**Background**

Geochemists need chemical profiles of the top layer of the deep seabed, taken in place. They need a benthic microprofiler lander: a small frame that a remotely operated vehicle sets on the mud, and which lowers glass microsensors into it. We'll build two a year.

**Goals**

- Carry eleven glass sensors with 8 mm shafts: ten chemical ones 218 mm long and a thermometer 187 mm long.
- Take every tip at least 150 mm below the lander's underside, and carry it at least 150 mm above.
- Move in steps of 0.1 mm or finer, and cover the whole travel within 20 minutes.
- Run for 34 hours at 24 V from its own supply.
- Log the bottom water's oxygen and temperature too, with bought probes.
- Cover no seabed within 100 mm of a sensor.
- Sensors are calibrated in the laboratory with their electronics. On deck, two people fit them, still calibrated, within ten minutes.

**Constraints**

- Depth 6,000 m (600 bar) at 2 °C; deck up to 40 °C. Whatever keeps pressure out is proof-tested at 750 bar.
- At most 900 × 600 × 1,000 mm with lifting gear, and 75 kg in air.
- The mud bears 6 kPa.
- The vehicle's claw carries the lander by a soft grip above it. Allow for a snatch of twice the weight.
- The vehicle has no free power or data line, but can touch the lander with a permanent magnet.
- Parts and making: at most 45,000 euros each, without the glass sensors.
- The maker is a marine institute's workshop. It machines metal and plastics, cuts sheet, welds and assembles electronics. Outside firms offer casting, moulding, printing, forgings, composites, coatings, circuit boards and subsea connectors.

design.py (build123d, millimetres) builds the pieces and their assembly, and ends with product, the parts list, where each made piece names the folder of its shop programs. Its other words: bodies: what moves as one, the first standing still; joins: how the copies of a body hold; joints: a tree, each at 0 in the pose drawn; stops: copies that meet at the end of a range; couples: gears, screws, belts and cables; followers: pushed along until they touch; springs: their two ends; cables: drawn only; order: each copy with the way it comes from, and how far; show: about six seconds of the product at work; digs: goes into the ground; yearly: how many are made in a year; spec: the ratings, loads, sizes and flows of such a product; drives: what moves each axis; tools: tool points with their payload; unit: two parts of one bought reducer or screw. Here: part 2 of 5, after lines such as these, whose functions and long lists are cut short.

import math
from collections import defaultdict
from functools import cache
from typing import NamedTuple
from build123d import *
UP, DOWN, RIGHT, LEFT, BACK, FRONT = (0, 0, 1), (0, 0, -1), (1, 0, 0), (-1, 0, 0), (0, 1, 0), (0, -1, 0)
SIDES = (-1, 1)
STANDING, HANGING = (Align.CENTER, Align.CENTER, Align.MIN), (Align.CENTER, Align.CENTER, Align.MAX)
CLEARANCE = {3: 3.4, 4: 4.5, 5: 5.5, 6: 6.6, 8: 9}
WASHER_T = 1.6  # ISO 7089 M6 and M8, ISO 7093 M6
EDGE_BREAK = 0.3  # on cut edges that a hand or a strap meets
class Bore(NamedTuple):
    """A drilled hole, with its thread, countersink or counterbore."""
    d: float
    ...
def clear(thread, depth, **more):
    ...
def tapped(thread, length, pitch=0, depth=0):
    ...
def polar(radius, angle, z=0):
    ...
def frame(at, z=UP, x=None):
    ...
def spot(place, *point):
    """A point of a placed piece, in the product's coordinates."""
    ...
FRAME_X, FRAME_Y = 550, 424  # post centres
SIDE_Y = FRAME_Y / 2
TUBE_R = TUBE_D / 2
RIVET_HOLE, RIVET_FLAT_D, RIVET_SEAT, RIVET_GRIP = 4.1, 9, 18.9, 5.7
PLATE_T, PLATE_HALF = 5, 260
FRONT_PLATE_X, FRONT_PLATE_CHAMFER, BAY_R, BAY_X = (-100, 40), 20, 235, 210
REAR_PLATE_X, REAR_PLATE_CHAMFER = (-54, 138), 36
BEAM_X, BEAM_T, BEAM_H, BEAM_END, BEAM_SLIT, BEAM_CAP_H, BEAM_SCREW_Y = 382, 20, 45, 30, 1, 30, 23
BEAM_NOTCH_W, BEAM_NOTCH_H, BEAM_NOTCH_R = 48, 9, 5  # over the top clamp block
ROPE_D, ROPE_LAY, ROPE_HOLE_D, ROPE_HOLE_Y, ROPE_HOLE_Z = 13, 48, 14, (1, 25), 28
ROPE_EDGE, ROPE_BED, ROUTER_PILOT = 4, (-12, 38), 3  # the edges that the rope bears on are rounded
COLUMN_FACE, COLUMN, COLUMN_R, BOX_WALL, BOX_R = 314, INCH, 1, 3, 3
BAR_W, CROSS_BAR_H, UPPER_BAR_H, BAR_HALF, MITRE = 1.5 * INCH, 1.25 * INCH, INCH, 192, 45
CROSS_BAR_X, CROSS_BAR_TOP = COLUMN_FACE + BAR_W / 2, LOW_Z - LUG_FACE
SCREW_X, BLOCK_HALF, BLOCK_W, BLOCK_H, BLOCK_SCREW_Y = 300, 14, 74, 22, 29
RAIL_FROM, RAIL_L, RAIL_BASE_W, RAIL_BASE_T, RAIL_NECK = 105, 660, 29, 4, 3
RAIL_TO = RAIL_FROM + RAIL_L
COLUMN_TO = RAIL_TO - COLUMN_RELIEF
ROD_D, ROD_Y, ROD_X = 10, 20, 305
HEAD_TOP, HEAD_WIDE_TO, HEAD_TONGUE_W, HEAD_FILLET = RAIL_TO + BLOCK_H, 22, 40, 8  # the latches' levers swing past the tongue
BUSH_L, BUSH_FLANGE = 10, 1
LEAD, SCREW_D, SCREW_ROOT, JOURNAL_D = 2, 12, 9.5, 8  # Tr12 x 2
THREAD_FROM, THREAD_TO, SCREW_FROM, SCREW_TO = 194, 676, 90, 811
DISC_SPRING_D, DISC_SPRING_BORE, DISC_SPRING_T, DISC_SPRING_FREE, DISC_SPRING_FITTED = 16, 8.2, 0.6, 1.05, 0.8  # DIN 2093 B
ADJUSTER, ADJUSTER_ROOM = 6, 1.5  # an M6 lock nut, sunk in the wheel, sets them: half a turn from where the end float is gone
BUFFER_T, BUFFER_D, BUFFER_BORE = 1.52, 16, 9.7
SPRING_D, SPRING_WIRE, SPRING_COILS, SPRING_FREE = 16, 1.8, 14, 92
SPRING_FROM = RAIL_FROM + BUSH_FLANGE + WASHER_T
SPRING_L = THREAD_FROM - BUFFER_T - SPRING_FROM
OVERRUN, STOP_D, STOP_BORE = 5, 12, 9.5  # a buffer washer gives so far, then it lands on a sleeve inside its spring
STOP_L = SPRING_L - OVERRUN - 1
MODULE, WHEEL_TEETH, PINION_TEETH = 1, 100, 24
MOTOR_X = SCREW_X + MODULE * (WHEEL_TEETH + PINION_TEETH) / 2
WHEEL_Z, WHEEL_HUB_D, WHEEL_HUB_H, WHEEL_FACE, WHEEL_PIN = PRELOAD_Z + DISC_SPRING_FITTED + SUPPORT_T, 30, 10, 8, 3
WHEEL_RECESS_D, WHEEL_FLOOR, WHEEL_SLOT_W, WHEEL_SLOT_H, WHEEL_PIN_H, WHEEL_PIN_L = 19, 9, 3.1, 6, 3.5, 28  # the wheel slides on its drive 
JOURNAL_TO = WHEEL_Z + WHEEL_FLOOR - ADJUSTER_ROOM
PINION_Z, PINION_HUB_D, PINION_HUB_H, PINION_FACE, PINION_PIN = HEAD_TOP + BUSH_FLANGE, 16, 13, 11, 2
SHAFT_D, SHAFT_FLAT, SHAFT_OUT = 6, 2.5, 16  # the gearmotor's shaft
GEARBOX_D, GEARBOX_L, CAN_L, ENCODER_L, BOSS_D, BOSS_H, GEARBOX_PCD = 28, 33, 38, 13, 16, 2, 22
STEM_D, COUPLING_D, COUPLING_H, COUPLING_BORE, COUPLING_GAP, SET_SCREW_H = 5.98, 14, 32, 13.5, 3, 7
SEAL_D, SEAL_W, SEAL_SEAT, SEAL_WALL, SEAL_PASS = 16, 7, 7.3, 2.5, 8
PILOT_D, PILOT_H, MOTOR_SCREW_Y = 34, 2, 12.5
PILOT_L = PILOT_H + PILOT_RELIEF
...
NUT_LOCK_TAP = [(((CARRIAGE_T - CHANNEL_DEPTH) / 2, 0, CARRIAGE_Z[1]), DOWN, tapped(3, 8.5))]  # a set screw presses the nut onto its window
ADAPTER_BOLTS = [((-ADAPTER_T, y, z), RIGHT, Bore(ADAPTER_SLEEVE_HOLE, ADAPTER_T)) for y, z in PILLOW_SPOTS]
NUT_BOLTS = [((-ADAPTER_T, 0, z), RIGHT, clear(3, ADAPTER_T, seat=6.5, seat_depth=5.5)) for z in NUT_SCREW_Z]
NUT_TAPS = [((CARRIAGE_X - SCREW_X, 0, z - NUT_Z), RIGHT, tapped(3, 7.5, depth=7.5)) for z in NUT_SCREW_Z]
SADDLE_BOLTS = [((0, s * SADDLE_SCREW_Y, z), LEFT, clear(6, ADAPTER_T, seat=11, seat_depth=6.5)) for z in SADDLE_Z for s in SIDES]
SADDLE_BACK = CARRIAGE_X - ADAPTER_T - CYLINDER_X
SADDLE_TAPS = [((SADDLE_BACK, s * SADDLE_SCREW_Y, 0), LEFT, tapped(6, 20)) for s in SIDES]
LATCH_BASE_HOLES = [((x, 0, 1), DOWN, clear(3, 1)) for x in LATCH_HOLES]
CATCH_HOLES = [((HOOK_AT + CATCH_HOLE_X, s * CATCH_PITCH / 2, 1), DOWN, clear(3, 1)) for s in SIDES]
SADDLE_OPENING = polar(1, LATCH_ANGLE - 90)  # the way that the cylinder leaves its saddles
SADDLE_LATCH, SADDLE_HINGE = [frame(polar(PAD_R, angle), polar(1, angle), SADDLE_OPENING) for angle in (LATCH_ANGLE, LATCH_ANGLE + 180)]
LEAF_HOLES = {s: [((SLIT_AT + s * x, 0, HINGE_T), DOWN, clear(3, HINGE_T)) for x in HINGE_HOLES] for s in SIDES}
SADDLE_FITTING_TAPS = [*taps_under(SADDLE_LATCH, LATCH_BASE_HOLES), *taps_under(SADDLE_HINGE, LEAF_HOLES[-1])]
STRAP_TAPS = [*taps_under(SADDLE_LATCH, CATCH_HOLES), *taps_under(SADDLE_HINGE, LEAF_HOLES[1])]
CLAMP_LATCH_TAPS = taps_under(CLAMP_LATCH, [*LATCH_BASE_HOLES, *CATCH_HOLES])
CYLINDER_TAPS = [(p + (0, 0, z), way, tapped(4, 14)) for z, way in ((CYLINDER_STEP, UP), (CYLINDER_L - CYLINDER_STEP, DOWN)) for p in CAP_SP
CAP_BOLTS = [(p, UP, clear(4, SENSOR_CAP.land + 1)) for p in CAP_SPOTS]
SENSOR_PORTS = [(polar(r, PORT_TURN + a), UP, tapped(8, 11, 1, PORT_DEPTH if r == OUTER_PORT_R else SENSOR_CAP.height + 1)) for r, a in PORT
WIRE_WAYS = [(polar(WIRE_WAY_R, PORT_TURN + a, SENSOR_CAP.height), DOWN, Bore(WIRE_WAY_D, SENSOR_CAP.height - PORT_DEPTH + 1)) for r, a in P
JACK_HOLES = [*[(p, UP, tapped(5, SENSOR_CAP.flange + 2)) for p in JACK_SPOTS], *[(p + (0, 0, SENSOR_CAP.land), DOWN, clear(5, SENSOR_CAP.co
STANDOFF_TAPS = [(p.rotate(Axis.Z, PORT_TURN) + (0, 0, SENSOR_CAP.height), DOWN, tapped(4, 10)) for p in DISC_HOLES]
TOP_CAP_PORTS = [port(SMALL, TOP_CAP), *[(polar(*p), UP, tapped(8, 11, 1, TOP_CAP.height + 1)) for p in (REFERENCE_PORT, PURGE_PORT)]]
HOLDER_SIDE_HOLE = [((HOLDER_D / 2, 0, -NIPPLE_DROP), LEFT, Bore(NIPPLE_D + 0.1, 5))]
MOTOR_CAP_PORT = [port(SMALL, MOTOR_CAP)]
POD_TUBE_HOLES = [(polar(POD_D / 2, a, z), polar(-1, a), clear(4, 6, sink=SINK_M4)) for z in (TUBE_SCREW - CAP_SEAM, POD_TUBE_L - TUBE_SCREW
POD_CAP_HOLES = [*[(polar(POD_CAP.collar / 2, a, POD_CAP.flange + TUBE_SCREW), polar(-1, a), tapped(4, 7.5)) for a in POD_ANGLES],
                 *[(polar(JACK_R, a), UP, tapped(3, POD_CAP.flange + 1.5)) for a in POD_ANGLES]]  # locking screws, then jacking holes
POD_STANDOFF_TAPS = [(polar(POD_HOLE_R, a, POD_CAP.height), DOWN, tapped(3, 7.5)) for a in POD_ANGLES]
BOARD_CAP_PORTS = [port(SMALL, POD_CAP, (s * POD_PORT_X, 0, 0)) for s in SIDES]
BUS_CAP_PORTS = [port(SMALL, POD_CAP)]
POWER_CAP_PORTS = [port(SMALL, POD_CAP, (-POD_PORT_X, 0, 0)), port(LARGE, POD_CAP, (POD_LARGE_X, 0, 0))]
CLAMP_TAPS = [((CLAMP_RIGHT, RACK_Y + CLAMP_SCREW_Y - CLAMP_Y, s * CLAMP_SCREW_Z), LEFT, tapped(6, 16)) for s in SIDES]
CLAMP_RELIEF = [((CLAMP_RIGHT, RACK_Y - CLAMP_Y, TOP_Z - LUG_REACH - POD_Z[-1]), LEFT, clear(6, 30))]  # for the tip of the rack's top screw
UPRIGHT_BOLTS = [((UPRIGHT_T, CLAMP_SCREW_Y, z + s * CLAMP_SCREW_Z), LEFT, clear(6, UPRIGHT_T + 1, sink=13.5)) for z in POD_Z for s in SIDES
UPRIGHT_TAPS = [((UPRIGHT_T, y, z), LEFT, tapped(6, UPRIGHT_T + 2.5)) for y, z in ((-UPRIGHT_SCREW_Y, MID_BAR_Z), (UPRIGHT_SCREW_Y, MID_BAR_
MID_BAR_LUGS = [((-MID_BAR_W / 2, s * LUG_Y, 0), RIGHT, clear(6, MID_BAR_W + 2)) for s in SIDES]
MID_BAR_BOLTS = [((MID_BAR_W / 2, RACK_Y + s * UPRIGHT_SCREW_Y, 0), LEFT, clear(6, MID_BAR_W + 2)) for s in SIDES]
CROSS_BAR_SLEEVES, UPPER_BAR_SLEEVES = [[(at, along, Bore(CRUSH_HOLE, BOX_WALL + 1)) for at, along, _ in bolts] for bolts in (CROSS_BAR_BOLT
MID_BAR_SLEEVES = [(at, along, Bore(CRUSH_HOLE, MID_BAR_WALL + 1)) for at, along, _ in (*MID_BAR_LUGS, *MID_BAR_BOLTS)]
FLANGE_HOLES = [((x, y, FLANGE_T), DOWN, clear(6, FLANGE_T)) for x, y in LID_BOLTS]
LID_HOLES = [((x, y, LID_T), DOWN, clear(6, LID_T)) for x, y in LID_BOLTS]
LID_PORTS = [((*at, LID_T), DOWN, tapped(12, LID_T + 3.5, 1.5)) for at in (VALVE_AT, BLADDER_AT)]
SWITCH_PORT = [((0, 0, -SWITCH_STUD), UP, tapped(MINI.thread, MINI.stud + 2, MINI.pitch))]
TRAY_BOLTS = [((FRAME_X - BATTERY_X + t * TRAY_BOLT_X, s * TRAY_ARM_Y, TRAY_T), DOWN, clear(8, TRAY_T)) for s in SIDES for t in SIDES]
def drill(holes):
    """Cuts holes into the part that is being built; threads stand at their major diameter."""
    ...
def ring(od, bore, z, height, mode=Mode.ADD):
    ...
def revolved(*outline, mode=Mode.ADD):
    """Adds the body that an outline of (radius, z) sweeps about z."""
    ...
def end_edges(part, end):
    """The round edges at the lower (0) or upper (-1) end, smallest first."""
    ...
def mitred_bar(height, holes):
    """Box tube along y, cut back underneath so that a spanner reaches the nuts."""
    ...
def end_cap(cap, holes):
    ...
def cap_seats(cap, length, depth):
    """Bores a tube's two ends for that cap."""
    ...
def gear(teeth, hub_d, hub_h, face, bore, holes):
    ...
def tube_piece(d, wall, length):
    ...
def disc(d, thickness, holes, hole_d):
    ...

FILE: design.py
def make_front_plate():
    with BuildPart() as plate:
        with BuildSketch() as outline:
            with Locations((FRONT_PLATE_X[0], 0)):
                Rectangle(FRONT_PLATE_X[1] - FRONT_PLATE_X[0], 2 * PLATE_HALF, align=(Align.MIN, Align.CENTER))
            chamfer(outline.vertices().group_by(Axis.X)[0], FRONT_PLATE_CHAMFER)
            with Locations((BAY_X, 0)):  # leaves the sediment under the sensors undisturbed
                Circle(BAY_R, mode=Mode.SUBTRACT)
        extrude(amount=PLATE_T)
        drill(FRONT_PLATE_HOLES)
    return plate.part


def make_rear_plate():
    with BuildPart() as plate:
        with BuildSketch() as outline:
            with Locations((REAR_PLATE_X[0], 0)):
                Rectangle(REAR_PLATE_X[1] - REAR_PLATE_X[0], 2 * PLATE_HALF, align=(Align.MIN, Align.CENTER))
            chamfer(outline.vertices().group_by(Axis.X)[-1], REAR_PLATE_CHAMFER)
        extrude(amount=PLATE_T)
        drill(REAR_PLATE_HOLES)
    return plate.part


def beam_outline():
    with BuildSketch(Plane.YZ) as outline:
        with Locations((0, BEAM_SLIT / 2)):
            Rectangle(FRAME_Y + 2 * BEAM_END, BEAM_H - BEAM_SLIT / 2, align=(Align.CENTER, Align.MIN))
        with Locations((-SIDE_Y, 0), (SIDE_Y, 0)):
            Circle(TUBE_R, mode=Mode.SUBTRACT)
        with Locations((CLAMP_Y + CLAMP_T / 2, 0)):
            RectangleRounded(BEAM_NOTCH_W, 2 * BEAM_NOTCH_H, BEAM_NOTCH_R, mode=Mode.SUBTRACT)
    return outline.sketch


def rope_bed():
    """What is taken off the beam's upper rear edge: a quarter round that runs out at both ends."""
    length = ROPE_BED[1] - ROPE_BED[0]
    with BuildPart() as bed:
        with BuildSketch():
            SlotCenterToCenter(length, 2 * (ROUTER_PILOT + ROPE_EDGE))
        extrude(amount=-ROPE_EDGE)
        with BuildSketch(Plane.YZ.offset(-length / 2)) as section:
            with Locations((ROUTER_PILOT + ROPE_EDGE, -ROPE_EDGE)):
                Circle(ROPE_EDGE)
        with BuildLine(Plane.XY.offset(-ROPE_EDGE)) as rim:
            add(bed.faces().sort_by(Axis.Z)[0].edges())
        sweep(section.sketch, rim.wire(), mode=Mode.SUBTRACT)
    return frame((BEAM_T, sum(ROPE_BED) / 2, BEAM_H + ROUTER_PILOT), RIGHT, BACK) * bed.part


def make_top_beam():
    """The rope's eye goes through both holes."""
    with BuildPart() as beam:
        extrude(beam_outline(), BEAM_T)
        for y in ROPE_HOLE_Y:
            drill([((0, y, ROPE_HOLE_Z), RIGHT, Bore(ROPE_HOLE_D, BEAM_T))])
            fillet(beam.edges(Select.LAST).filter_by(GeomType.CIRCLE), ROPE_EDGE)
        add(rope_bed(), mode=Mode.SUBTRACT)
        drill([*BEAM_HOLES, *BEAM_STUD_TAPS])
    return beam.part


def make_beam_cap():
    with BuildPart() as cap:
        with BuildSketch(Plane.YZ):
            with Locations((0, -BEAM_SLIT / 2)):
                Rectangle(2 * BEAM_END, BEAM_CAP_H - BEAM_SLIT / 2, align=(Align.CENTER, Align.MAX))
            Circle(TUBE_R, mode=Mode.SUBTRACT)
        extrude(amount=BEAM_T)
        drill([*BEAM_CAP_HOLES, *BEAM_PIN_HOLE])
    return cap.part


# ---- Column and drive ----
def make_cross_bar():
    return mitred_bar(CROSS_BAR_H, [*CROSS_BAR_LUGS, *CROSS_BAR_SLEEVES, *CROSS_BAR_BOLTS])


def make_upper_bar():
    return mitred_bar(UPPER_BAR_H, [*UPPER_BAR_LUGS, *UPPER_BAR_SLEEVES, *UPPER_BAR_BOLTS])


def make_bar_sleeve():
    return tube_piece(CRUSH_D, CRUSH_WALL, BAR_W - BOX_WALL)


def make_column():
    """Solid square bar, welded to the cross bar on the three sides that the rail leaves free."""
    with BuildPart() as column:
        with BuildSketch(Plane.XY.offset(CROSS_BAR_TOP)):
            RectangleRounded(COLUMN, COLUMN, COLUMN_R)
        extrude(amount=COLUMN_TO - CROSS_BAR_TOP)
        drill([*COLUMN_RAIL_TAPS, *COLUMN_REED_TAPS])
    return column.part


def make_foot_block():
    with BuildPart() as block:
        with BuildSketch():
            RectangleRounded(2 * BLOCK_HALF, BLOCK_W, 1)
        extrude(amount=BLOCK_H)
        drill([*BUSH_BORE, *ROD_HOLES, *FOOT_BLOCK_BOLTS, *FOOT_BLOCK_SPARES])
    return block.part


def make_head_block():
    """Carries the screw's thrust bearings and the motor, so that one set-up fixes the gears' centre distance."""
    with BuildPart() as block:
        with BuildSketch() as outline:
            with Locations((-BLOCK_HALF, 0)):
                RectangleRounded(BLOCK_HALF + HEAD_WIDE_TO, BLOCK_W, 1, align=(Align.MIN, Align.CENTER))
            SlotCenterPoint(((MOTOR_X - SCREW_X + HEAD_WIDE_TO) / 2 - HEAD_FILLET, 0), (MOTOR_X - SCREW_X, 0), HEAD_TONGUE_W)
            fillet([v for v in outline.vertices() if (round(v.X), round(2 * abs(v.Y))) == (HEAD_WIDE_TO, HEAD_TONGUE_W)], HEAD_FILLET)
        extrude(amount=BLOCK_H)
        with Locations((MOTOR_X - SCREW_X, 0, 0)):  # the motor's pilot
            Cylinder((PILOT_D + SPIGOT_PLAY) / 2, PILOT_H, align=STANDING, mode=Mode.SUBTRACT)
        drill([*BUSH_BORE, *STEM_BORE, *ROD_HOLES, *MOTOR_BOLTS, *HEAD_POCKETS, *HEAD_BLOCK_TAPS])
    return block.part


def make_buffer_spring():
    with BuildPart() as spring:
        ring(SPRING_D, SPRING_D - 2 * SPRING_WIRE, 0, SPRING_L)
    return spring.part


def make_buffer_washer():
    return disc(BUFFER_D, BUFFER_T, [(0, 0)], BUFFER_BORE)


def make_stop_sleeve():
    """Bonded to the screw's plain length; it takes the stalled drive's 1100 N."""
    return tube_piece(STOP_D, (STOP_D - STOP_BORE) / 2, STOP_L)


def make_wheel():
    """Its slot passes the torque to the screw's drive pin, and lets the nut move it 1 mm either way to set the disc springs."""
    with BuildPart() as wheel:
        add(gear(WHEEL_TEETH, WHEEL_HUB_D, WHEEL_HUB_H, WHEEL_FACE, JOURNAL_D, WHEEL_RECESS))
        Box(WHEEL_SLOT_W, WHEEL_HUB_D + 1, WHEEL_SLOT_H, align=STANDING, mode=Mode.SUBTRACT)
    return wheel.part


def make_pinion():
    return gear(PINION_TEETH, PINION_HUB_D, PINION_HUB_H, PINION_FACE, SHAFT_D, PINION_PIN_HOLE)


def make_drive_shaft():
    with BuildPart() as shaft:
        Cylinder(COUPLING_D / 2, COUPLING_H, align=STANDING)
        Cylinder(STEM_D / 2, DRIVE_SHAFT_L, align=STANDING)
        chamfer([*end_edges(shaft, 0), *end_edges(shaft, -1)], 0.6)
        drill([((0, 0, 0), UP, Bore(SHAFT_D - 0.2, COUPLING_BORE + 0.6, seat=SHAFT_D, seat_depth=COUPLING_BORE, sink=SHAFT_D + 0.8)), *SET_SCREW_TAP, *STEM_PIN_HOLE])
    return shaft.part


def make_motor_head():
    """Both oil ports open into the chamber behind the shaft seal, and a slot leads on past the gearbox's face.
    The unit is pumped empty and filled with 50 ml of thin white oil (ISO VG 2) at the compensator's port, and bled at the plug."""
    with BuildPart() as head:
        add(end_cap(MOTOR_HEAD, [*GEARBOX_BOLTS, *MOTOR_HEAD_TAPS, *MOTOR_SPIGOT_TAPS, *OIL_PORTS]))
        ring(MOTOR_HEAD.od + 1, PILOT_D, 0, PILOT_L, Mode.SUBTRACT)
        chamfer(end_edges(head, 0)[-1], 0.4)
        drill([((0, 0, 0), UP, Bore(SEAL_PASS, MOTOR_HEAD.height, seat=SEAL_D, seat_depth=SEAL_SEAT, sink=SEAL_D + 0.6)),
               ((0, 0, MOTOR_HEAD.height), DOWN, Bore(BOSS_D + SPIGOT_PLAY, MOTOR_HEAD.height - SEAL_SEAT - SEAL_WALL, sink=BOSS_D + 1))])
        with Locations((0, 0, MOTOR_HEAD.height)):
            Box(MOTOR_HEAD.od, OIL_WAY_W, OIL_WAY_DEPTH, align=HANGING, mode=Mode.SUBTRACT)
    return head.part


def make_motor_tube():
    with BuildPart() as tube:
        ring(MOTOR_TUBE_D, MOTOR_TUBE_BORE, 0, MOTOR_TUBE_L)
        cap_seats(MOTOR_CAP, MOTOR_TUBE_L, MOTOR_CAP.spigot)
        drill(MOTOR_TUBE_HOLES)
    return tube.part


def make_motor_cap():
    return end_cap(MOTOR_CAP, [*MOTOR_CAP_PORT, *MOTOR_CAP_TAPS])


# ---- Carriage ----
def make_carriage_plate():
    with BuildPart() as plate:
        with BuildSketch(Plane.YZ):
            with Locations((0, CARRIAGE_Z[0])):
                RectangleRounded(CARRIAGE_W, CARRIAGE_Z[1] - CARRIAGE_Z[0], 1, align=(Align.CENTER, Align.MIN))
            with Locations((0, NUT_Z + NUT_PLAY / 2)):
                RectangleRounded(NUT_W + NUT_PLAY, NUT_L + NUT_PLAY, NUT_R - 0.5, mode=Mode.SUBTRACT)
        extrude(amount=CARRIAGE_T)
        with Locations((CARRIAGE_T, 0, CARRIAGE_Z[0])):
            Box(2 * CHANNEL_DEPTH, CHANNEL_W, CARRIAGE_Z[1] - CARRIAGE_Z[0], align=STANDING, mode=Mode.SUBTRACT)
        drill([*CARRIAGE_BOLTS, *MAGNET_TAP, *NUT_LOCK_TAP])
    return plate.part


def make_adapter_plate():
    with BuildPart() as plate:
        with BuildSketch(Plane.YZ):
            with Locations((0, ADAPTER_Z[0])):
                RectangleRounded(CARRIAGE_W, ADAPTER_Z[1] - ADAPTER_Z[0], ADAPTER_R, align=(Align.CENTER, Align.MIN))
        extrude(amount=-ADAPTER_T)
        drill([*ADAPTER_BOLTS, *NUT_BOLTS, *SADDLE_BOLTS])
    return plate.part

def make_adapter_sleeve():
    return tube_piece(CRUSH_D, CRUSH_WALL, ADAPTER_T - ADAPTER_GRIP)


def saddle_outline():
    """A ring that runs out into the foot on the adapter plate, with flat pads for latch and hinge, and a lug to swing the strap by."""
    heel = Vector(SADDLE_BACK, CARRIAGE_W / 2)
    tangent = polar(SADDLE_D / 2, math.degrees(math.atan2(heel.Y, heel.X) + math.acos(SADDLE_D / 2 / heel.length)))
    near = [spot(SADDLE_LATCH, x, 0, z) for x, z in ((PAD_SPAN[0] - 14, -24), (PAD_SPAN[1] + 14, -24), (PAD_SPAN[1], 0), (PAD_SPAN[0], 0))]
    far = [spot(SADDLE_HINGE, x, 0, z) for x, z in ((HINGE_PAD_SPAN[0], 0), (HINGE_PAD_SPAN[1], 0), (HINGE_PAD_SPAN[1] + 8, -24))]
    with BuildSketch() as outline:
        Circle(SADDLE_D / 2)
        for corners in (near, [(tangent.X, -tangent.Y), (heel.X, -heel.Y), heel, *far]):
            Polygon(*[tuple(p)[:2] for p in corners], align=None)
        SlotCenterPoint(polar(CYLINDER_D / 2, STRAP_LUG_ANGLE), polar(STRAP_LUG_REACH - STRAP_LUG_W / 2, STRAP_LUG_ANGLE), STRAP_LUG_W)
        roots = [*near[:2], far[-1], *[polar(SADDLE_D / 2, STRAP_LUG_ANGLE + s * 7) for s in SIDES]]
        fillet([min(outline.vertices(), key=lambda v: (Vector(v) - p).length) for p in roots], SADDLE_FILLET)
    return outline.sketch


def cradle(d, z):
    """A half round with jaws that widen toward the saddle's mouth."""
    with BuildSketch(frame((0, 0, z), UP, SADDLE_OPENING)) as room:
        Circle(d / 2)
        Polygon((0, -d / 2), (SLIT_AT, -d / 2 - JAW_LEAD), (SLIT_AT, d / 2 + JAW_LEAD), (0, d / 2), align=None)
    return room.sketch


def make_saddle():
    """The cylinder is laid in from the side with its sensors on, and hangs on the tongue: 183 N on 390 mm2.
    The latch squeezes the tube's O-ring by 0.8 mm, which is 5 mm of girth; between a 40 C deck, with all screws slipped, and 2 C at 600 bar it pulls 160 to 410 N."""
    with BuildPart() as saddle:
        extrude(saddle_outline(), SADDLE_T / 2, both=True)
        split(bisect_by=Plane(SADDLE_OPENING * (SLIT_AT - SLIT_W / 2), z_dir=-SADDLE_OPENING))
        extrude(cradle(TONGUE_D, -SADDLE_T / 2), SADDLE_T, UP, mode=Mode.SUBTRACT)
        extrude(cradle(SADDLE_BORE, TONGUE_TOP), SADDLE_T, UP, mode=Mode.SUBTRACT)
        drill([*SADDLE_TAPS, *SADDLE_FITTING_TAPS])
    return saddle.part


def make_saddle_strap():
    with BuildPart() as strap:
        extrude(saddle_outline(), SADDLE_T / 2, both=True)
        split(bisect_by=Plane(SADDLE_OPENING * (SLIT_AT + SLIT_W / 2), z_dir=SADDLE_OPENING))
        Hole(SADDLE_BORE / 2)
        drill(STRAP_TAPS)
    return strap.part


# ---- Sensor cylinder: tube and caps of Ti-6Al-4V, rated for 600 bar and proof-tested empty at 750 ----
def make_cylinder_tube():
    with BuildPart() as tube:
        ring(CYLINDER_D, CYLINDER_BORE, 0, CYLINDER_L)
        chamfer([end_edges(tube, 0)[-1], end_edges(tube, -1)[-1]], CAP_EDGE)
        cap_seats(SENSOR_CAP, CYLINDER_L, CYLINDER_SEAT_L)
        for middle, width in TUBE_GROOVES:
            ring(CYLINDER_D + 1, TUBE_GROOVE_D, middle - width / 2, width, Mode.SUBTRACT)
        drill(CYLINDER_TAPS)
    return tube.part


def make_sensor_cap():
    return end_cap(SENSOR_CAP, [*CAP_BOLTS, *JACK_HOLES, *SENSOR_PORTS, *WIRE_WAYS, *STANDOFF_TAPS])


def make_top_cap():
    return end_cap(TOP_CAP, [*CAP_BOLTS, *JACK_HOLES, *TOP_CAP_PORTS])


def make_handle():
    half = HANDLE_SPAN / 2
    with BuildPart() as handle:
        with BuildSketch(Plane.XZ) as bow:
            Polygon((-half - 8, 0), (half + 8, 0), (half + 8, 10), (half - 8, HANDLE_H), (8 - half, HANDLE_H), (-half - 8, 10), align=None)
            Rectangle(HANDLE_SPAN - 40, HANDLE_H - HANDLE_T, align=(Align.CENTER, Align.MIN), mode=Mode.SUBTRACT)
            fillet(bow.vertices().group_by(Axis.Y)[-1], 10)
            fillet(bow.vertices().group_by(Axis.Y)[2], 5)
        extrude(amount=HANDLE_W / 2, both=True)
        fillet([e for e in handle.edges() if abs(abs(e.center().Y) - HANDLE_W / 2) < 0.01 and e.center().Z > 1], 2)
        with Locations(*[(s * (half + 4), 0, HANDLE_FOOT) for s in SIDES]):  # open pockets for the screw heads
            Box(18, 11, HANDLE_H, align=STANDING, mode=Mode.SUBTRACT)
        with GridLocations(HANDLE_SPAN, 0, 2, 1):
            Hole(CLEARANCE[4] / 2)
    return handle.part


def make_sensor_holder():
    """Filled with paraffin oil, so that the glass sees the same pressure inside and out.
    It is screwed home, then backed off by less than a turn to aim its bulb; the O-ring's friction, 0.1 N m, keeps that aim."""
    with BuildPart() as holder:
        Cylinder(HOLDER_D / 2, HOLDER_L, align=HANGING)
        chamfer([*end_edges(holder, 0), *end_edges(holder, -1)], 0.5)
        drill([((0, 0, 0), DOWN, Bore(HOLDER_CHAMBER, HOLDER_CHAMBER_L, HOLDER_THREAD, HOLDER_THREAD_L, sink=SWIVEL_D + 0.8, seat=SWIVEL_D, seat_depth=SWIVEL_BORE_L)),
               ((0, 0, -HOLDER_L), UP, Bore(HOLDER_BORE, HOLDER_L, sink=HOLDER_BORE + 0.8)), *HOLDER_SIDE_HOLE])
        ring(GLAND_D, 1, GLAND_AT - HOLDER_L - GLAND_W / 2, GLAND_W, Mode.SUBTRACT)
    return holder.part


def make_nipple():
    return tube_piece(NIPPLE_D, NIPPLE_WALL, NIPPLE_L)


def make_amplifier_board():
    return disc(DISC_D, BOARD_T, DISC_HOLES, 4.3)


def make_logger_board():
    return disc(DISC_D, BOARD_T, DISC_HOLES, 4.3)


def make_shield():
    return disc(DISC_D, SHIELD_T, DISC_HOLES, CLEARANCE[4])


# ---- Small housings and their rack: tubes and caps of Ti-6Al-4V, rated and proof-tested like the sensor cylinder ----
def make_housing_tube():
    with BuildPart() as tube:
        ring(POD_D, POD_BORE, 0, POD_TUBE_L)
        chamfer([end_edges(tube, 0)[-1], end_edges(tube, -1)[-1]], CAP_EDGE)
        cap_seats(POD_CAP, POD_TUBE_L, POD_CAP.spigot)
        drill(POD_TUBE_HOLES)
    return tube.part


def make_board_cap():
    return end_cap(POD_CAP, [*POD_CAP_HOLES, *BOARD_CAP_PORTS, *POD_STANDOFF_TAPS])


def make_bus_cap():
    return end_cap(POD_CAP, [*POD_CAP_HOLES, *BUS_CAP_PORTS])


def make_power_cap():
    return end_cap(POD_CAP, [*POD_CAP_HOLES, *POWER_CAP_PORTS])


POD_BOARD_HOLES = [polar(POD_HOLE_R, a) for a in POD_ANGLES]


def housing_board():
    """The leads of the cap below it come up through two notches."""
    with BuildPart() as board:
        add(disc(POD_BOARD_D, BOARD_T, POD_BOARD_HOLES, 3.2))
        with GridLocations(POD_BOARD_D, 0, 2, 1):
            Hole(POD_NOTCH_D / 2)
    return board.part


def make_power_board():
    return housing_board()


def make_motor_board():
    return housing_board()


def make_interface_board():
    return housing_board()


CLAMP_SLIT_ANGLE = math.degrees(math.atan2(CLAMP_SLIT_Z, -CLAMP_LEFT))


def clamp_outline():
    with BuildSketch(Plane.XZ) as outline:
        Polygon((-CLAMP_LEFT, CLAMP_HALF), (-CLAMP_LEFT, CLAMP_CORNER - CLAMP_HALF), (CLAMP_CORNER - CLAMP_LEFT, -CLAMP_HALF), (CLAMP_RIGHT, -CLAMP_HALF), (CLAMP_RIGHT, CLAMP_HALF), align=None)
    return outline.sketch


def make_clamp_block():
    with BuildPart() as block:
        extrude(clamp_outline(), CLAMP_T, BACK)
        with BuildSketch(Plane.XZ):
            Circle(POD_D / 2)
            with PolarLocations(CLAMP_LEFT, 1, CLAMP_SLIT_ANGLE):
                Rectangle(CLAMP_LEFT, SLIT_W)
        extrude(amount=-CLAMP_T, mode=Mode.SUBTRACT)
        drill([*CLAMP_TAPS, *CLAMP_RELIEF, *CLAMP_LATCH_TAPS])
    return block.part


def make_upright():
    with BuildPart() as upright:
        with Locations((UPRIGHT_T / 2, 0, UPRIGHT_Z[0])):
            Box(UPRIGHT_T, UPRIGHT_W, UPRIGHT_Z[1] - UPRIGHT_Z[0], align=STANDING)
        drill([*UPRIGHT_BOLTS, *UPRIGHT_TAPS])
    return upright.part


def make_mid_bar():
    with BuildPart() as bar:
        with BuildSketch(Plane.XZ):
            RectangleRounded(MID_BAR_W, MID_BAR_H, MID_BAR_WALL)
            Rectangle(MID_BAR_W - 2 * MID_BAR_WALL, MID_BAR_H - 2 * MID_BAR_WALL, mode=Mode.SUBTRACT)
        extrude(amount=BAR_HALF, both=True)
        drill([*MID_BAR_SLEEVES, *MID_BAR_LUGS, *MID_BAR_BOLTS])
    return bar.part


def make_rack_spacer():
    return tube_piece(SPACER_D, SPACER_WALL, MID_BAR_W)


def make_mid_bar_sleeve():
    return tube_piece(CRUSH_D, CRUSH_WALL, MID_BAR_W - MID_BAR_WALL)


# ---- Battery box: hot-gas welded polypropylene, filled with 2.9 l of white oil (ISO VG 15) ----
def make_box_floor():
    with BuildPart() as floor:
        with BuildSketch():
            RectangleRounded(BOX_W, BOX_L, BOX_CORNER)
        extrude(amount=FLOOR_T - REBATE)
        Box(BOX_W - 2 * SIDE_T - REBATE_PLAY, BOX_L - 2 * END_T - REBATE_PLAY, FLOOR_T, align=STANDING)
        with BuildSketch(Plane.XY.offset(FLOOR_T)):  # a pocket for each lead block
            with Locations(*[(0, y) for y in CELL_Y]):
                RectangleRounded(CELL_SIZE[0] + CELL_PLAY, CELL_SIZE[1] + CELL_PLAY, CELL_R)
        extrude(amount=-CELL_POCKET, mode=Mode.SUBTRACT)
    return floor.part


def make_box_side():
    with BuildPart() as side:
        Box(SIDE_T, BOX_L - 2 * (END_T - REBATE), WALL_H, align=STANDING)
    return side.part


def make_box_outlet_side():
    with BuildPart() as side:
        add(make_box_side())
        drill([((SIDE_T / 2, *OUTLET_AT), LEFT, Bore(OUTLET_HOLE, SIDE_T))])
    return side.part


def make_box_end():
    with BuildPart() as end:
        Box(BOX_W, END_T, WALL_H, align=(Align.CENTER, Align.MAX, Align.MIN))
        fillet(end.edges().filter_by(Axis.Z).group_by(Axis.Y)[-1], BOX_CORNER)
        with Locations(*[(s * BOX_W / 2, -END_T) for s in SIDES]):
            Box(2 * SIDE_T, 2 * REBATE, WALL_H, align=STANDING, mode=Mode.SUBTRACT)
    return end.part


def make_box_flange():
    with BuildPart() as flange:
        with BuildSketch():
            RectangleRounded(LID_W, LID_L, 1)
            RectangleRounded(BOX_W - 2 * SIDE_T, BOX_L - 2 * END_T, 4, mode=Mode.SUBTRACT)
        extrude(amount=FLANGE_T)
        with BuildSketch():
            RectangleRounded(BOX_W + REBATE_PLAY, BOX_L + REBATE_PLAY, BOX_CORNER)
        extrude(amount=REBATE, mode=Mode.SUBTRACT)
        drill(FLANGE_HOLES)
    return flange.part


def gasket_line(more=0):
    with BuildSketch() as line:
        RectangleRounded(BOX_W + more, BOX_L - 2 * REBATE + more, GASKET_R + more / 2)
    return line.sketch


def make_lid_gasket():
    """Squeezed 1.2 mm when the lid lands on the flange; cold and depth take 0.2 of that."""
    with BuildPart() as gasket:
        with BuildSketch(Plane.XZ) as cord:
            with Locations((BOX_W / 2, 0)):
                Circle(GASKET_CORD / 2)
        sweep(cord.sketch, gasket_line().wire())
    return gasket.part


def make_sealant_bead():
    with BuildPart() as bead:
        with BuildSketch():
            RectangleRounded(LID_W, LID_L, 1)
            Rectangle(LID_W - 2 * BEAD_W, LID_L - 2 * BEAD_W, mode=Mode.SUBTRACT)
        extrude(amount=BEAD_H)
    return bead.part


def make_lid():
    with BuildPart() as lid:
        with BuildSketch():
            RectangleRounded(LID_W, LID_L, 1)
        extrude(amount=LID_T)
        add(make_sealant_bead(), mode=Mode.SUBTRACT)
        with BuildSketch():
            add(gasket_line(GASKET_GROOVE_W))
            add(gasket_line(-GASKET_GROOVE_W), mode=Mode.SUBTRACT)
        extrude(amount=GASKET_GROOVE_DEPTH, mode=Mode.SUBTRACT)
        drill([*LID_HOLES, *LID_PORTS])
    return lid.part


def make_chock():
    with BuildPart() as chock:
        Box(CHOCK_W, CHOCK_L, CHOCK_H, align=STANDING)
    return chock.part


def tray_blank():
    reach = FRAME_X - BATTERY_X + TRAY_BOLT_X + TRAY_EDGE
    with BuildPart() as tray:
        with BuildSketch() as outline:
            Rectangle(TRAY_W, TRAY_L)
            with Locations(*[(reach / 2, s * TRAY_ARM_Y) for s in SIDES]):
                Rectangle(reach, TRAY_ARM_W)
            fillet(outline.vertices(), 4)
            with GridLocations(0, 110, 1, 3):  # drain windows
                RectangleRounded(TRAY_W - 40, 85, 10, mode=Mode.SUBTRACT)
        extrude(amount=TRAY_T)
        drill(TRAY_BOLTS)
    return tray.part


def make_tray():
    """The battery's straps run round its edges, which are broken on both sides."""
    with BuildPart() as tray:
        add(tray_blank())
        chamfer([e for e in tray.edges().filter_by(Plane.XY) if not e.is_closed], EDGE_BREAK)
    return tray.part


def make_tray_clamp():
    with BuildPart() as clamp:
        with BuildSketch():
            RectangleRounded(2 * (TRAY_BOLT_X + TRAY_EDGE), TRAY_ARM_W, 4)
            with GridLocations(2 * TRAY_BOLT_X, 0, 2, 1):
                Circle(CLEARANCE[8] / 2, mode=Mode.SUBTRACT)
        extrude(amount=TRAY_T)
    return clamp.part


def make_tray_spacer():
    """Shorter than the rail is thick: the bolts squeeze the rail by that much, and no more."""
    return tube_piece(TRAY_SPACER_D, TRAY_SPACER_WALL, TRAY_SPACER_L)


def make_switch_shell():
    """A dry housing, shut by a bulkhead connector; the reed lies 5 mm under its top, where the vehicle's magnet lands."""
    with BuildPart() as shell:
        Cylinder(SWITCH_D / 2, SWITCH_H, align=STANDING)
        Cylinder(LARGE.thread / 2, SWITCH_STUD, align=HANGING)  # 5/8-18 UNF
        chamfer(end_edges(shell, 0), 0.8)
        with BuildSketch(Plane.XY.offset(SWITCH_H)):
            Circle(SWITCH_D)
            RegularPolygon(SWITCH_FLATS / 2, 6, major_radius=False, mode=Mode.SUBTRACT)
        extrude(amount=-SWITCH_HEX_H, mode=Mode.SUBTRACT)
        drill([*SWITCH_PORT, ((0, 0, -SWITCH_STUD), UP, Bore(SWITCH_BORE, SWITCH_BORE_L))])
    return shell.part


# ---- Standard parts ----
CAP_HEAD = {3: (5.5, 2.5), 4: (7, 3), 5: (8.5, 4), 6: (10, 5), 8: (13, 6)}  # ISO 4762: head diameter, key
NUT_SIZE = {6: (10, 5.2, 7), 8: (13, 6.8, 9.2), 12: (18, 10.8, 14.5)}  # ISO 7040: across flats, height of the hexagon and over the insert


def hexagon(flats, z, height, mode=Mode.ADD):
    with BuildSketch(Plane.XY.offset(z)) as section:
        RegularPolygon(flats / 2, 6, major_radius=False)
    extrude(section.sketch, height, mode=mode)


@cache
def make_cap_screw(d, length):
    head, key = CAP_HEAD[d]
    with BuildPart() as screw:
        revolved((0, -length), (0.4 * d, -length), (d / 2, 0.1 * d - length), (d / 2, 0), (head / 2, 0), (head / 2, 0.9 * d), (head / 2 - 0.1 * d, d), (0, d))
        hexagon(key, d, -0.55 * d, Mode.SUBTRACT)
    return screw.part


@cache
def make_countersunk_screw(d, length):
    with BuildPart() as screw:
        revolved((0, -length), (0.4 * d, -length), (d / 2, 0.1 * d - length), (d / 2, -0.62 * d), (1.12 * d, 0), (0, 0))
        hexagon({4: 2.5, 5: 3, 6: 4}[d], 0, -0.44 * d, Mode.SUBTRACT)
    return screw.part


@cache
def make_button_screw(d, length):
    with BuildPart() as screw:
        revolved((0, -length), (0.4 * d, -length), (d / 2, 0.1 * d - length), (d / 2, 0), (0.95 * d, 0), (0.95 * d, 0.08 * d), (0.75 * d, 0.35 * d), (0.42 * d, 0.55 * d), (0, 0.55 * d))
        hexagon({3: 2, 4: 2.5}[d], 0.55 * d, -0.35 * d, Mode.SUBTRACT)
    return screw.part


def make_set_screw():
    with BuildPart() as screw:
        revolved((0, -4), (1.15, -4), (1.5, -3.65), (1.5, 0), (0, 0))
        hexagon(1.5, 0, -1.5, Mode.SUBTRACT)
    return screw.part


@cache
def make_lock_nut(d):
    flats, body, height = NUT_SIZE[d]
    with BuildPart() as nut:
        hexagon(flats, 0, body)
        with Locations((0, 0, body)):
            Cone(0.47 * flats, 0.4 * flats, height - body, align=STANDING)
        Hole(d / 2)
    return nut.part


def make_outlet_nut():
    with BuildPart() as nut:
        hexagon(LARGE.flats, 0, 6)
        Hole(LARGE.thread / 2)
    return nut.part


def make_dome_nut():
    with BuildPart() as nut:
        hexagon(10, 0, 4.8)
        Cylinder(4.75, 12, align=STANDING)
        fillet(end_edges(nut, -1), 4.5)
        Cylinder(3, 8, align=STANDING, mode=Mode.SUBTRACT)
    return nut.part


@cache
def make_washer(od, bore, thickness=WASHER_T):
    return disc(od, thickness, [(0, 0)], bore)


@cache
def make_o_ring(bore, cord):
    with BuildPart() as seal:
        Torus((bore + cord) / 2, cord / 2)
    return seal.part


def make_blind_rivet():
    with BuildPart() as rivet:
        revolved((0, 0.3), (1.2, 0.3), (1.2, 1.3), (2.8, 1.1), (4, 0.5), (4, 0), (2, 0), (2, -RIVET_GRIP), (2.9, -RIVET_GRIP - 0.6), (2.9, -RIVET_GRIP - 2), (2.1, -RIVET_GRIP - 4), (0, -RIVET_GRIP - 4))
    return rivet.part


@cache
def make_spring_pin(d, length):
    with BuildPart() as pin:
        ring(d, 0.6 * d, -length / 2, length)
        with Locations((d / 2, 0, 0)):
            Box(d, 0.15 * d, length, mode=Mode.SUBTRACT)
    return pin.part


def make_drive_pin():
    with BuildPart() as pin:
        Cylinder(WHEEL_PIN / 2, WHEEL_PIN_L, align=STANDING)
        chamfer(pin.edges().filter_by(GeomType.CIRCLE), 0.3)
    return pin.part


@cache
def make_standoff(d, flats, height, stud):
    with BuildPart() as standoff:
        hexagon(flats, 0, height)
        Cylinder(d / 2, stud, align=HANGING)
        drill([((0, 0, height), DOWN, Bore(d, stud + 1))])
    return standoff.part


@cache
def make_bush(bore, flange):
    with BuildPart() as bush:
        revolved((bore / 2 + 0.02, BUSH_FLANGE - BUSH_L), (bore / 2 + 0.7, BUSH_FLANGE - BUSH_L), (bore / 2 + 1, BUSH_FLANGE - BUSH_L + 0.5), (bore / 2 + 1, 0), (flange / 2, 0), (flange / 2, BUSH_FLANGE), (bore / 2 + 0.02, BUSH_FLANGE))
    return bush.part


EYE_H, EYE_R, EYE_WIRE, EYE_SHANK = 27, 21, 12, 45  # DIN 580 M12 with a long shank


def make_eye_bolt():
    with BuildPart() as bolt:
        revolved((0, -EYE_SHANK), (5.1, -EYE_SHANK), (6, 0.9 - EYE_SHANK), (6, 0), (15, 0), (15, 4), (3.3, 9), (0, 9))
        with Locations((0, 0, EYE_H + 0.2)):
            Torus(EYE_R, EYE_WIRE / 2, rotation=(90, 0, 0))
    return bolt.part


def make_purge_plug():
    with BuildPart() as plug:
        revolved((0, -8), (3.3, -8), (4, -7.3), (4, 0), (6, 0), (6, 2.5), (5.5, 3), (0, 3))
        hexagon(4, 3, -4, Mode.SUBTRACT)
    return plug.part


def make_beam_stud():
    with BuildPart() as stud:
        Cylinder(4.5, 8, align=STANDING)
        fillet(end_edges(stud, -1), 4.2)
        Cylinder(2.5, 8, align=HANGING)
    return stud.part


def make_disc_spring():
    cone = DISC_SPRING_FREE - DISC_SPRING_T
    with BuildPart() as spring:
        revolved((DISC_SPRING_D / 2, 0), (DISC_SPRING_D / 2, DISC_SPRING_T), (DISC_SPRING_BORE / 2, DISC_SPRING_FREE), (DISC_SPRING_BORE / 2, cone))
    return spring.part


def make_compensator():
    """A guard tube, open to the sea at its end, round a sprung bellows that isn't drawn; the oil shrinks by 4 of its 15 ml."""
    r = COMPENSATOR_D / 2
    with BuildPart() as guard:
        revolved((1.5, -8), (4, -8), (4, 0), (6, 0), (6, 3), (r, 3), (r, COMPENSATOR_L), (2, COMPENSATOR_L), (2, COMPENSATOR_L - 1), (r - 1, COMPENSATOR_L - 1), (r - 1, 6), (1.5, 6))
    return guard.part


def make_shaft_seal():
    with BuildPart() as seal:
        revolved((7.65, 0), (SEAL_D / 2, 0.7), (SEAL_D / 2, 6.3), (7.65, SEAL_W), (6.7, SEAL_W), (6.6, 2), (5.1, 2), (5.5, 6.2), (4.6, 6.6), (STEM_D / 2, 5), (4.4, 2), (4.5, 0))
    return seal.part


# ---- Toggle latch 60 x 20 and its catch plate: x runs from the lever's pivot to the hook ----
LEVER_W, LEVER_PIVOT, LEVER_PIN, LEVER_R, LEVER_TAIL = 13, 7, 3, 5.5, -38
BAIL_HALF, BAIL_WIRE, BAIL_Z, BAIL_PIVOT, BAIL_END, CATCH_W = (13, 6.5), 2.5, 5, -10, HOOK_AT + 1.25, 24


def make_latch_base():
    with BuildPart() as base:
        with BuildSketch():
            with Locations((-14.4, 0)):
                RectangleRounded(37.2, LEVER_W - 2, 1)
        extrude(amount=1)
        with BuildSketch(Plane.XZ.offset(LEVER_W / 2 - 1), Plane.XZ.offset(2 - LEVER_W / 2)):  # the ears for the pivot
            with Locations((0, LEVER_PIVOT)):
                Circle(3.2)
            Rectangle(6.4, LEVER_PIVOT, align=(Align.CENTER, Align.MIN))
        extrude(amount=-1)
        with Locations((0, 0, LEVER_PIVOT)):
            Cylinder(LEVER_PIN / 2, LEVER_W + 1, rotation=(90, 0, 0))
        drill(LATCH_BASE_HOLES)
    return base.part


def make_latch_lever():
    top = LEVER_PIVOT + LEVER_R
    with BuildPart() as lever:
        with BuildSketch(Plane.XZ):
            with Locations((0, LEVER_PIVOT)):
                Circle(LEVER_R)
            Polygon((0, top), (-32, top), (LEVER_TAIL, top + 2), (LEVER_TAIL, top + 1), (-32, top - 1), (-28, top - 2.5), (BAIL_PIVOT - 2, 2.5), (0, LEVER_PIVOT - LEVER_R + 0.2), align=None)
        extrude(amount=LEVER_W / 2, both=True)
        with Locations((0, 0, top - 1)):
            Box(2 * -LEVER_TAIL, LEVER_W - 2, top, align=HANGING, mode=Mode.SUBTRACT)
        with Locations((LEVER_R / 2 + 1, 0, top)):
            Box(LEVER_R, LEVER_W - 2, 4, mode=Mode.SUBTRACT)
        fillet(lever.edges().filter_by(Axis.Z).group_by(Axis.X)[0], 3)
        with Locations((BAIL_PIVOT, 0, BAIL_Z)):
            Cylinder(BAIL_WIRE / 2, LEVER_W, rotation=(90, 0, 0), mode=Mode.SUBTRACT)
        with Locations((0, 0, LEVER_PIVOT)):
            Cylinder(LEVER_PIN / 2, LEVER_W, rotation=(90, 0, 0), mode=Mode.SUBTRACT)
    return lever.part


def make_latch_bail():
    wide, narrow = BAIL_HALF
    with BuildPart() as bail:
        with BuildLine(Plane.XY.offset(BAIL_Z)):
            FilletPolyline((BAIL_PIVOT, 1 - LEVER_W / 2), (BAIL_PIVOT, -wide), (BAIL_END, -narrow), (BAIL_END, narrow), (BAIL_PIVOT, wide), (BAIL_PIVOT, LEVER_W / 2 - 1), radius=1.8)
        with BuildSketch(frame((BAIL_PIVOT, 1 - LEVER_W / 2, BAIL_Z), FRONT)):
            Circle(BAIL_WIRE / 2)
        sweep()
        with Locations(*[frame((BAIL_PIVOT, s * LEVER_W / 2, BAIL_Z), (0, s, 0)) for s in SIDES]):  # upset collars centre it on the lever
            Cylinder(BAIL_WIRE / 2 + 0.75, 1, align=STANDING)
    return bail.part


def make_catch_plate():
    with BuildPart() as plate:
        with BuildSketch() as diamond:
            half = [(HOOK_AT - 0.5, 4), (HOOK_AT + CATCH_HOLE_X, CATCH_W / 2), (HOOK_AT + 14, 4)]
            Polygon(*[(x, -y) for x, y in half], *half[::-1], align=None)
            fillet(diamond.vertices().group_by(Axis.X)[1], 3)
        extrude(amount=1)
        with BuildSketch(Plane.XZ):
            Polygon((HOOK_AT - 1, 0), (HOOK_AT, 0), (HOOK_AT, 7), (HOOK_AT + 2.5, 8.3), (HOOK_AT + 2.5, 9.4), (HOOK_AT - 1, 7.6), align=None)
        extrude(amount=3.5, both=True)
        drill(CATCH_HOLES)
    return plate.part

def make_hinge_leaf(side):
    """The saddle's leaf (-1) has the middle knuckle, the strap's (1) the outer ones and the pin."""
    r, middle = 2 * HINGE_T, HINGE_W / 2
    with BuildPart() as leaf:
        with Locations((SLIT_AT + side * HINGE_L / 4, 0, 0)):
            Box(HINGE_L / 2, HINGE_W, HINGE_T, align=STANDING)
        with Locations(frame((SLIT_AT, 0, r), BACK, RIGHT)):
            if side < 0:
                Cylinder(r + 0.3, HINGE_W, mode=Mode.SUBTRACT)
                Cylinder(r + 0.4, middle)
                Cylinder(HINGE_T + 0.05, middle, mode=Mode.SUBTRACT)
            else:
                Cylinder(r + 0.7, middle + 0.2, mode=Mode.SUBTRACT)
                with Locations(*[(0, 0, s * (HINGE_W + middle + 0.2) / 4) for s in SIDES]):
                    Cylinder(r, (HINGE_W - middle - 0.2) / 2)
                Cylinder(HINGE_T, HINGE_W)
        drill(LEAF_HOLES[side])
    return leaf.part


# ---- Guide, lead screw and gearmotor ----
def rod_neck(side, x, width):
    """The web between the rail's base and one of its rods."""
    with Locations((x + 3.5, side * (ROD_Y - 3.5))):
        Rectangle(10, width, rotation=-45 * side)


def make_guide_rail():
    with BuildPart() as rail:
        with BuildSketch(Plane.XY.offset(RAIL_FROM)):
            with Locations((COLUMN_FACE - RAIL_BASE_T / 2, 0)):
                Rectangle(RAIL_BASE_T, RAIL_BASE_W)
            for s in SIDES:
                rod_neck(s, ROD_X, RAIL_NECK)
                with Locations((ROD_X, s * ROD_Y)):
                    Circle(ROD_D / 2)
        extrude(amount=RAIL_L)
        drill([*RAIL_HOLES, *ROD_TAPS])
    return rail.part


def make_pillow_block():
    """Its face for the carriage plate lies on x = 0."""
    rod_x = ROD_X - CARRIAGE_X - CARRIAGE_T
    with BuildPart() as block:
        with BuildSketch():
            with Locations((0, PILLOW_INNER)):
                RectangleRounded(PILLOW_H, CARRIAGE_W / 2 - PILLOW_INNER, 0.5, align=(Align.MIN, Align.MIN))
            with Locations((rod_x, ROD_Y)):
                Circle(ROD_D / 2 + 0.04, mode=Mode.SUBTRACT)
            Polygon((rod_x, ROD_Y), (rod_x, PILLOW_INNER), (PILLOW_H, PILLOW_INNER), (PILLOW_H, ROD_Y - 1), align=None, mode=Mode.SUBTRACT)
        extrude(amount=PILLOW_L / 2, both=True)
        drill([((0, PILLOW_SCREW_Y, 0), RIGHT, tapped(6, 13))])
    return block.part


def threaded_length():
    """The trapezoidal thread: one turn of its twisted section, repeated at every lead."""
    crest, root, land, flank = SCREW_D / 2, SCREW_ROOT / 2, 120, 60
    spiral = lambda r0, r1, a: Edge.make_spline([polar(r0 + (r1 - r0) * k / 4, a + flank * k / 4) for k in range(5)])
    arc = lambda r, a: Edge.make_three_point_arc(*[polar(r, a + land * k / 2) for k in range(3)])
    section = Face(Wire([arc(crest, 0), spiral(crest, root, land), arc(root, 180), spiral(root, crest, 180 + land)]))
    turn = Solid.extrude_linear_with_rotation(section, (0, 0, 0), (0, 0, LEAD), 360)
    ends, turns = turn.faces().filter_by(GeomType.PLANE).sort_by(Axis.Z), (THREAD_TO - THREAD_FROM) // LEAD
    flanks = [Pos(0, 0, THREAD_FROM + k * LEAD) * face for k in range(turns) for face in turn.faces() - ends]
    return Solid(Shell([Pos(0, 0, THREAD_FROM) * ends[0], *flanks, Pos(0, 0, THREAD_TO - LEAD) * ends[1]]))


def make_lead_screw():
    """At each end of the thread a plain length carries a buffer spring, its washer and its stop sleeve."""
    with BuildPart() as screw:
        with BuildPart(mode=Mode.PRIVATE) as ends:
            plain, journal = SCREW_ROOT / 2 - 0.05, JOURNAL_D / 2 - 0.01
            revolved((0, SCREW_FROM), (journal - 0.5, SCREW_FROM), (journal, SCREW_FROM + 0.5), (journal, SPRING_FROM + 1), (plain, SPRING_FROM + 1), (plain, THREAD_FROM), (0, THREAD_FROM))
            shoulder = RAIL_TO - BUSH_FLANGE - WASHER_T
            revolved((0, THREAD_TO), (plain, THREAD_TO), (plain, shoulder), (journal, shoulder), (journal, JOURNAL_TO - 0.5), (journal - 0.5, JOURNAL_TO),
                     (ADJUSTER / 2, JOURNAL_TO), (ADJUSTER / 2, SCREW_TO - 0.5), (ADJUSTER / 2 - 0.5, SCREW_TO), (0, SCREW_TO))
            drill([((0, -JOURNAL_D / 2, WHEEL_Z + WHEEL_PIN_H), BACK, Bore(WHEEL_PIN, JOURNAL_D))])
        add(ends.part.fuse(threaded_length(), glue=True), clean=False)
    return screw.part


def make_lead_nut():
    with BuildPart() as nut:
        with BuildSketch(Plane.YZ.offset(CARRIAGE_X - SCREW_X)):
            RectangleRounded(NUT_W, NUT_L, NUT_R)
        extrude(amount=NUT_DEPTH)
        Cylinder(FOLLOWER_D / 2, NUT_L / 2 + FOLLOWER_L, align=HANGING)
        Hole(SCREW_D / 2 + 0.05)
        drill(NUT_TAPS)
    return nut.part


def make_gearmotor():
    rear = -GEARBOX_L - CAN_L - ENCODER_L
    with BuildPart() as motor:
        revolved((0, rear), (12.5, rear), (12.5, rear + ENCODER_L), (13.8, rear + ENCODER_L), (13.8, -GEARBOX_L), (GEARBOX_D / 2, -GEARBOX_L), (GEARBOX_D / 2, 0), (BOSS_D / 2, 0), (BOSS_D / 2, BOSS_H), (0, BOSS_H))
        with Locations((0, -5, rear)):  # six-way socket
            Box(15, 5, 4, align=HANGING)
        drill([*GEARBOX_TAPS, ((0, 0, BOSS_H), DOWN, Bore(SHAFT_D + 0.1, BOSS_H + 5))])
    return motor.part


def make_gearmotor_shaft():
    with BuildPart() as shaft:
        revolved((0, -5), (SHAFT_D / 2, -5), (SHAFT_D / 2, SHAFT_OUT - 0.4), (SHAFT_D / 2 - 0.4, SHAFT_OUT), (0, SHAFT_OUT))
        with Locations((SHAFT_FLAT + 1, 0, SHAFT_OUT)):
            Box(2, SHAFT_D, 12, align=HANGING, mode=Mode.SUBTRACT)
    return shaft.part


def make_limit_switch():
    with BuildPart() as switch:
        Box(*REED_SIZE, align=(Align.CENTER, Align.MIN, Align.CENTER))
        fillet(switch.edges().filter_by(Axis.Y), 2)
        drill([((0, 0, s * REED_PITCH / 2), BACK, clear(3, REED_SIZE[1])) for s in SIDES])
    return switch.part


def make_limit_magnet():
    with BuildPart() as magnet:
        hexagon(9, 0, 16)
        Cylinder(2.5, 8, align=HANGING)
    return magnet.part


# ---- Wet-mate connectors ----
@cache
def make_bulkhead(size):
    with BuildPart() as bulkhead:
        hexagon(size.flats, 0, HEX_H)
        Cylinder(size.thread / 2, size.stud, align=HANGING)
        Cylinder(size.body / 2, HEX_H + NECK_L, align=STANDING)
    return bulkhead.part


@cache
def make_plug(size):
    shoulder, body = HEX_H + size.sleeve_l - 4, size.body / 2 - 0.1
    with BuildPart() as plug:
        revolved((0, HEX_H + NECK_L), (body, HEX_H + NECK_L), (body, shoulder), (body - 1, shoulder), (body - 1, shoulder + 11), (size.tail_d / 2, size.tail - 3), (size.tail_d / 2, size.tail), (0, size.tail))
    return plug.part


def fluted_sleeve(size, start, length, flutes):
    """The locking sleeve's outside, with finger grooves over the given stretches."""
    revolved((0, start), (size.sleeve / 2 - 0.6, start), (size.sleeve / 2, start + 0.6), (size.sleeve / 2, start + length - 1), (size.sleeve / 2 - 1, start + length), (0, start + length))
    for z, span in flutes:
        with Locations((0, 0, z)), PolarLocations(size.sleeve / 2 + 0.6, 10, 18):
            Cylinder(size.sleeve / 14, span, align=STANDING, mode=Mode.SUBTRACT)


@cache
def make_locking_sleeve(size):
    with BuildPart() as sleeve:
        fluted_sleeve(size, HEX_H + 0.5, size.sleeve_l - 0.5, [(HEX_H, size.sleeve_l * 0.3), (HEX_H + size.sleeve_l * 0.6, size.sleeve_l)])
        drill([((0, 0, HEX_H), UP, Bore(size.body - 2, size.sleeve_l, seat=size.body, seat_depth=size.sleeve_l - 4))])
    return sleeve.part


INLINE_L, INLINE_TAIL, PIGTAIL, HANGER_L = 58, 50, 90, 12


@cache
def make_inline_plugs(pigtail=0):
    half = [(SMALL.body / 2, INLINE_L / 2 - 4), (SMALL.body / 2 - 1, INLINE_L / 2 - 4), (SMALL.body / 2 - 1, INLINE_L / 2 + 6), (SMALL.tail_d / 2, INLINE_TAIL), (0, INLINE_TAIL)]
    with BuildPart() as plugs:
        revolved(*[(r, -z) for r, z in half[::-1]], *half)
        if pigtail:
            Cylinder(LEAD_D / 2, pigtail, align=HANGING)
    return plugs.part


def make_hanging_plugs():
    """One plug's moulded-on lead curves to its tie on the top rail."""
    own = Plane(HANGING_AT).to_local_coords
    bend_end, lead_end = [own(spot(HANGER_AT, INLINE_REACH, 0, s * HANGER_L / 2)) for s in SIDES]
    with BuildPart() as plugs:
        add(make_inline_plugs())
        with BuildLine():
            Spline((0, 0, INLINE_TAIL), bend_end, tangents=(UP, lead_end - bend_end))
            Line(bend_end, lead_end)
        with BuildSketch(Plane.XY.offset(INLINE_TAIL)):
            Circle(LEAD_D / 2)
        sweep()
    return plugs.part


def make_inline_sleeve():
    with BuildPart() as sleeve:
        fluted_sleeve(SMALL, -INLINE_L / 2, INLINE_L, [(-INLINE_L / 2, 18), (INLINE_L / 2 - 18, 18)])
        Cylinder(SMALL.body / 2, INLINE_L - 8, mode=Mode.SUBTRACT)
        Hole(SMALL.body / 2 - 1)
    return sleeve.part


SPLICE_L = 66


def make_splice():
    with BuildPart() as splice:
        revolved((0, 0), (12, 0), (14, 2), (14, 22), (6, SPLICE_L), (0, SPLICE_L))
    return splice.part


# ---- Sensors ----
def make_feedthrough():
    with BuildPart() as feedthrough:
        hexagon(15, 0, FEED_HEX_H)
        Cylinder(4, FEED_STUD, align=HANGING)
        Cylinder((SWIVEL_D - SPIGOT_PLAY) / 2, FEED_HEX_H + SWIVEL_L, align=STANDING)
        ring(SWIVEL_D, SWIVEL_ROOT, FEED_HEX_H + SWIVEL_GROOVE_AT - SWIVEL_GROOVE_W / 2, SWIVEL_GROOVE_W, Mode.SUBTRACT)
        Cylinder(HOLDER_THREAD / 2, FEED_HEX_H + FEED_SPIGOT, align=STANDING)
        Cylinder(1, FEED_HEX_H + FEED_SPIGOT + 8, align=STANDING)
    return feedthrough.part


@cache
def make_glass_sensor(taper, length):
    with BuildPart() as sensor:
        revolved((1, 0), (GLASS_D / 2, 0), (GLASS_D / 2, GLASS_SHAFT), (2.6, GLASS_SHAFT + 12), (1.3, GLASS_SHAFT + 20), (0.6, GLASS_SHAFT + 45), (0.15, taper), (0.1, length), (0, length), (0, 8.5), (1, 8.5))
    return sensor.part


def make_bulb():
    neck, r = 8, BULB_D / 2
    with BuildPart() as bulb:
        with BuildSketch(Plane.XZ):
            for wall, mode in ((0, Mode.ADD), (1, Mode.SUBTRACT)):
                with BuildLine():
                    stem = NIPPLE_D / 2 - 0.1 if wall else 4
                    Polyline((0, BULB_L - wall), (0, 0), (stem, 0), (stem, neck + 2 * wall), (6 - wall, neck + 4 + wall), (r - wall, BULB_L - r))
                    RadiusArc((r - wall, BULB_L - r), (0, BULB_L - wall), wall - r)
                make_face(mode=mode)
        revolve(axis=Axis.Z)
    return bulb.part


def make_reference_electrode():
    low, high, r = *REFERENCE_Z, REFERENCE_D / 2
    with BuildPart() as electrode:
        revolved((0, low), (3, low), (4, low + 4), (r, low + 6), (r, high - 18), (4.5, high - 15), (4.5, high), (0, high))
        hexagon(13, high - 8, 8)
    return electrode.part


REFERENCE_GLAND_H = 43


def make_reference_gland():
    with BuildPart() as gland:
        hexagon(15, 0, 8)
        revolved((0, -FEED_STUD), (4, -FEED_STUD), (4, 0), (6.5, 0), (6.5, 30), (8.5, 30), (8.5, REFERENCE_GLAND_H - 1), (7.5, REFERENCE_GLAND_H), (0, REFERENCE_GLAND_H))
    return gland.part


def make_optode_body():
    with BuildPart() as body:
        Cylinder(OPTODE_D / 2, OPTODE_L, align=STANDING)
        split(bisect_by=Plane((-4, 0, 0), z_dir=(1, 0, 0.55)))  # the sloping window with the sensing foil
        with Locations(frame(polar(OPTODE_D / 2, *OPTODE_SCREW), polar(1, OPTODE_SCREW[0]))):  # a sunk screw holds the window's plate
            Cylinder(2.5, 2, align=HANGING, mode=Mode.SUBTRACT)
            with Locations((0, 0, -0.5)):
                Cylinder(2, 1.5, align=HANGING)
            Cylinder(0.8, 1.5, align=HANGING, mode=Mode.SUBTRACT)
    return body.part


def make_optode_head():
    top, r, grip = OPTODE_L + OPTODE_HEAD, OPTODE_D / 2, OPTODE_GRIP_D / 2
    plug = top + OPTODE_NECK
    with BuildPart() as head:
        revolved((0, OPTODE_L), (r, OPTODE_L), (r, top), (9, top), (9, plug), (grip - 2, plug), (grip, plug + 2), (grip, plug + OPTODE_GRIP_L), (5, top + OPTODE_PLUG), (0, top + OPTODE_PLUG))
        with Locations(*[(0, 0, plug + z) for z in OPTODE_GROOVES]):
            Torus(grip + 1, 2.2, mode=Mode.SUBTRACT)
    return head.part


def make_temperature_probe():
    r = PROBE_D / 2
    with BuildPart() as probe:
        revolved((0, 0), (r - 1.5, 0), (r, 1.5), (r, PROBE_L - 1.5), (r - 1.5, PROBE_L), (7, PROBE_L), (4.5, PROBE_L + PROBE_TAIL), (0, PROBE_L + PROBE_TAIL))
    return probe.part


def make_start_reed():
    with BuildPart() as reed:
        Cylinder(REED_D / 2, REED_L, align=HANGING)
    return reed.part
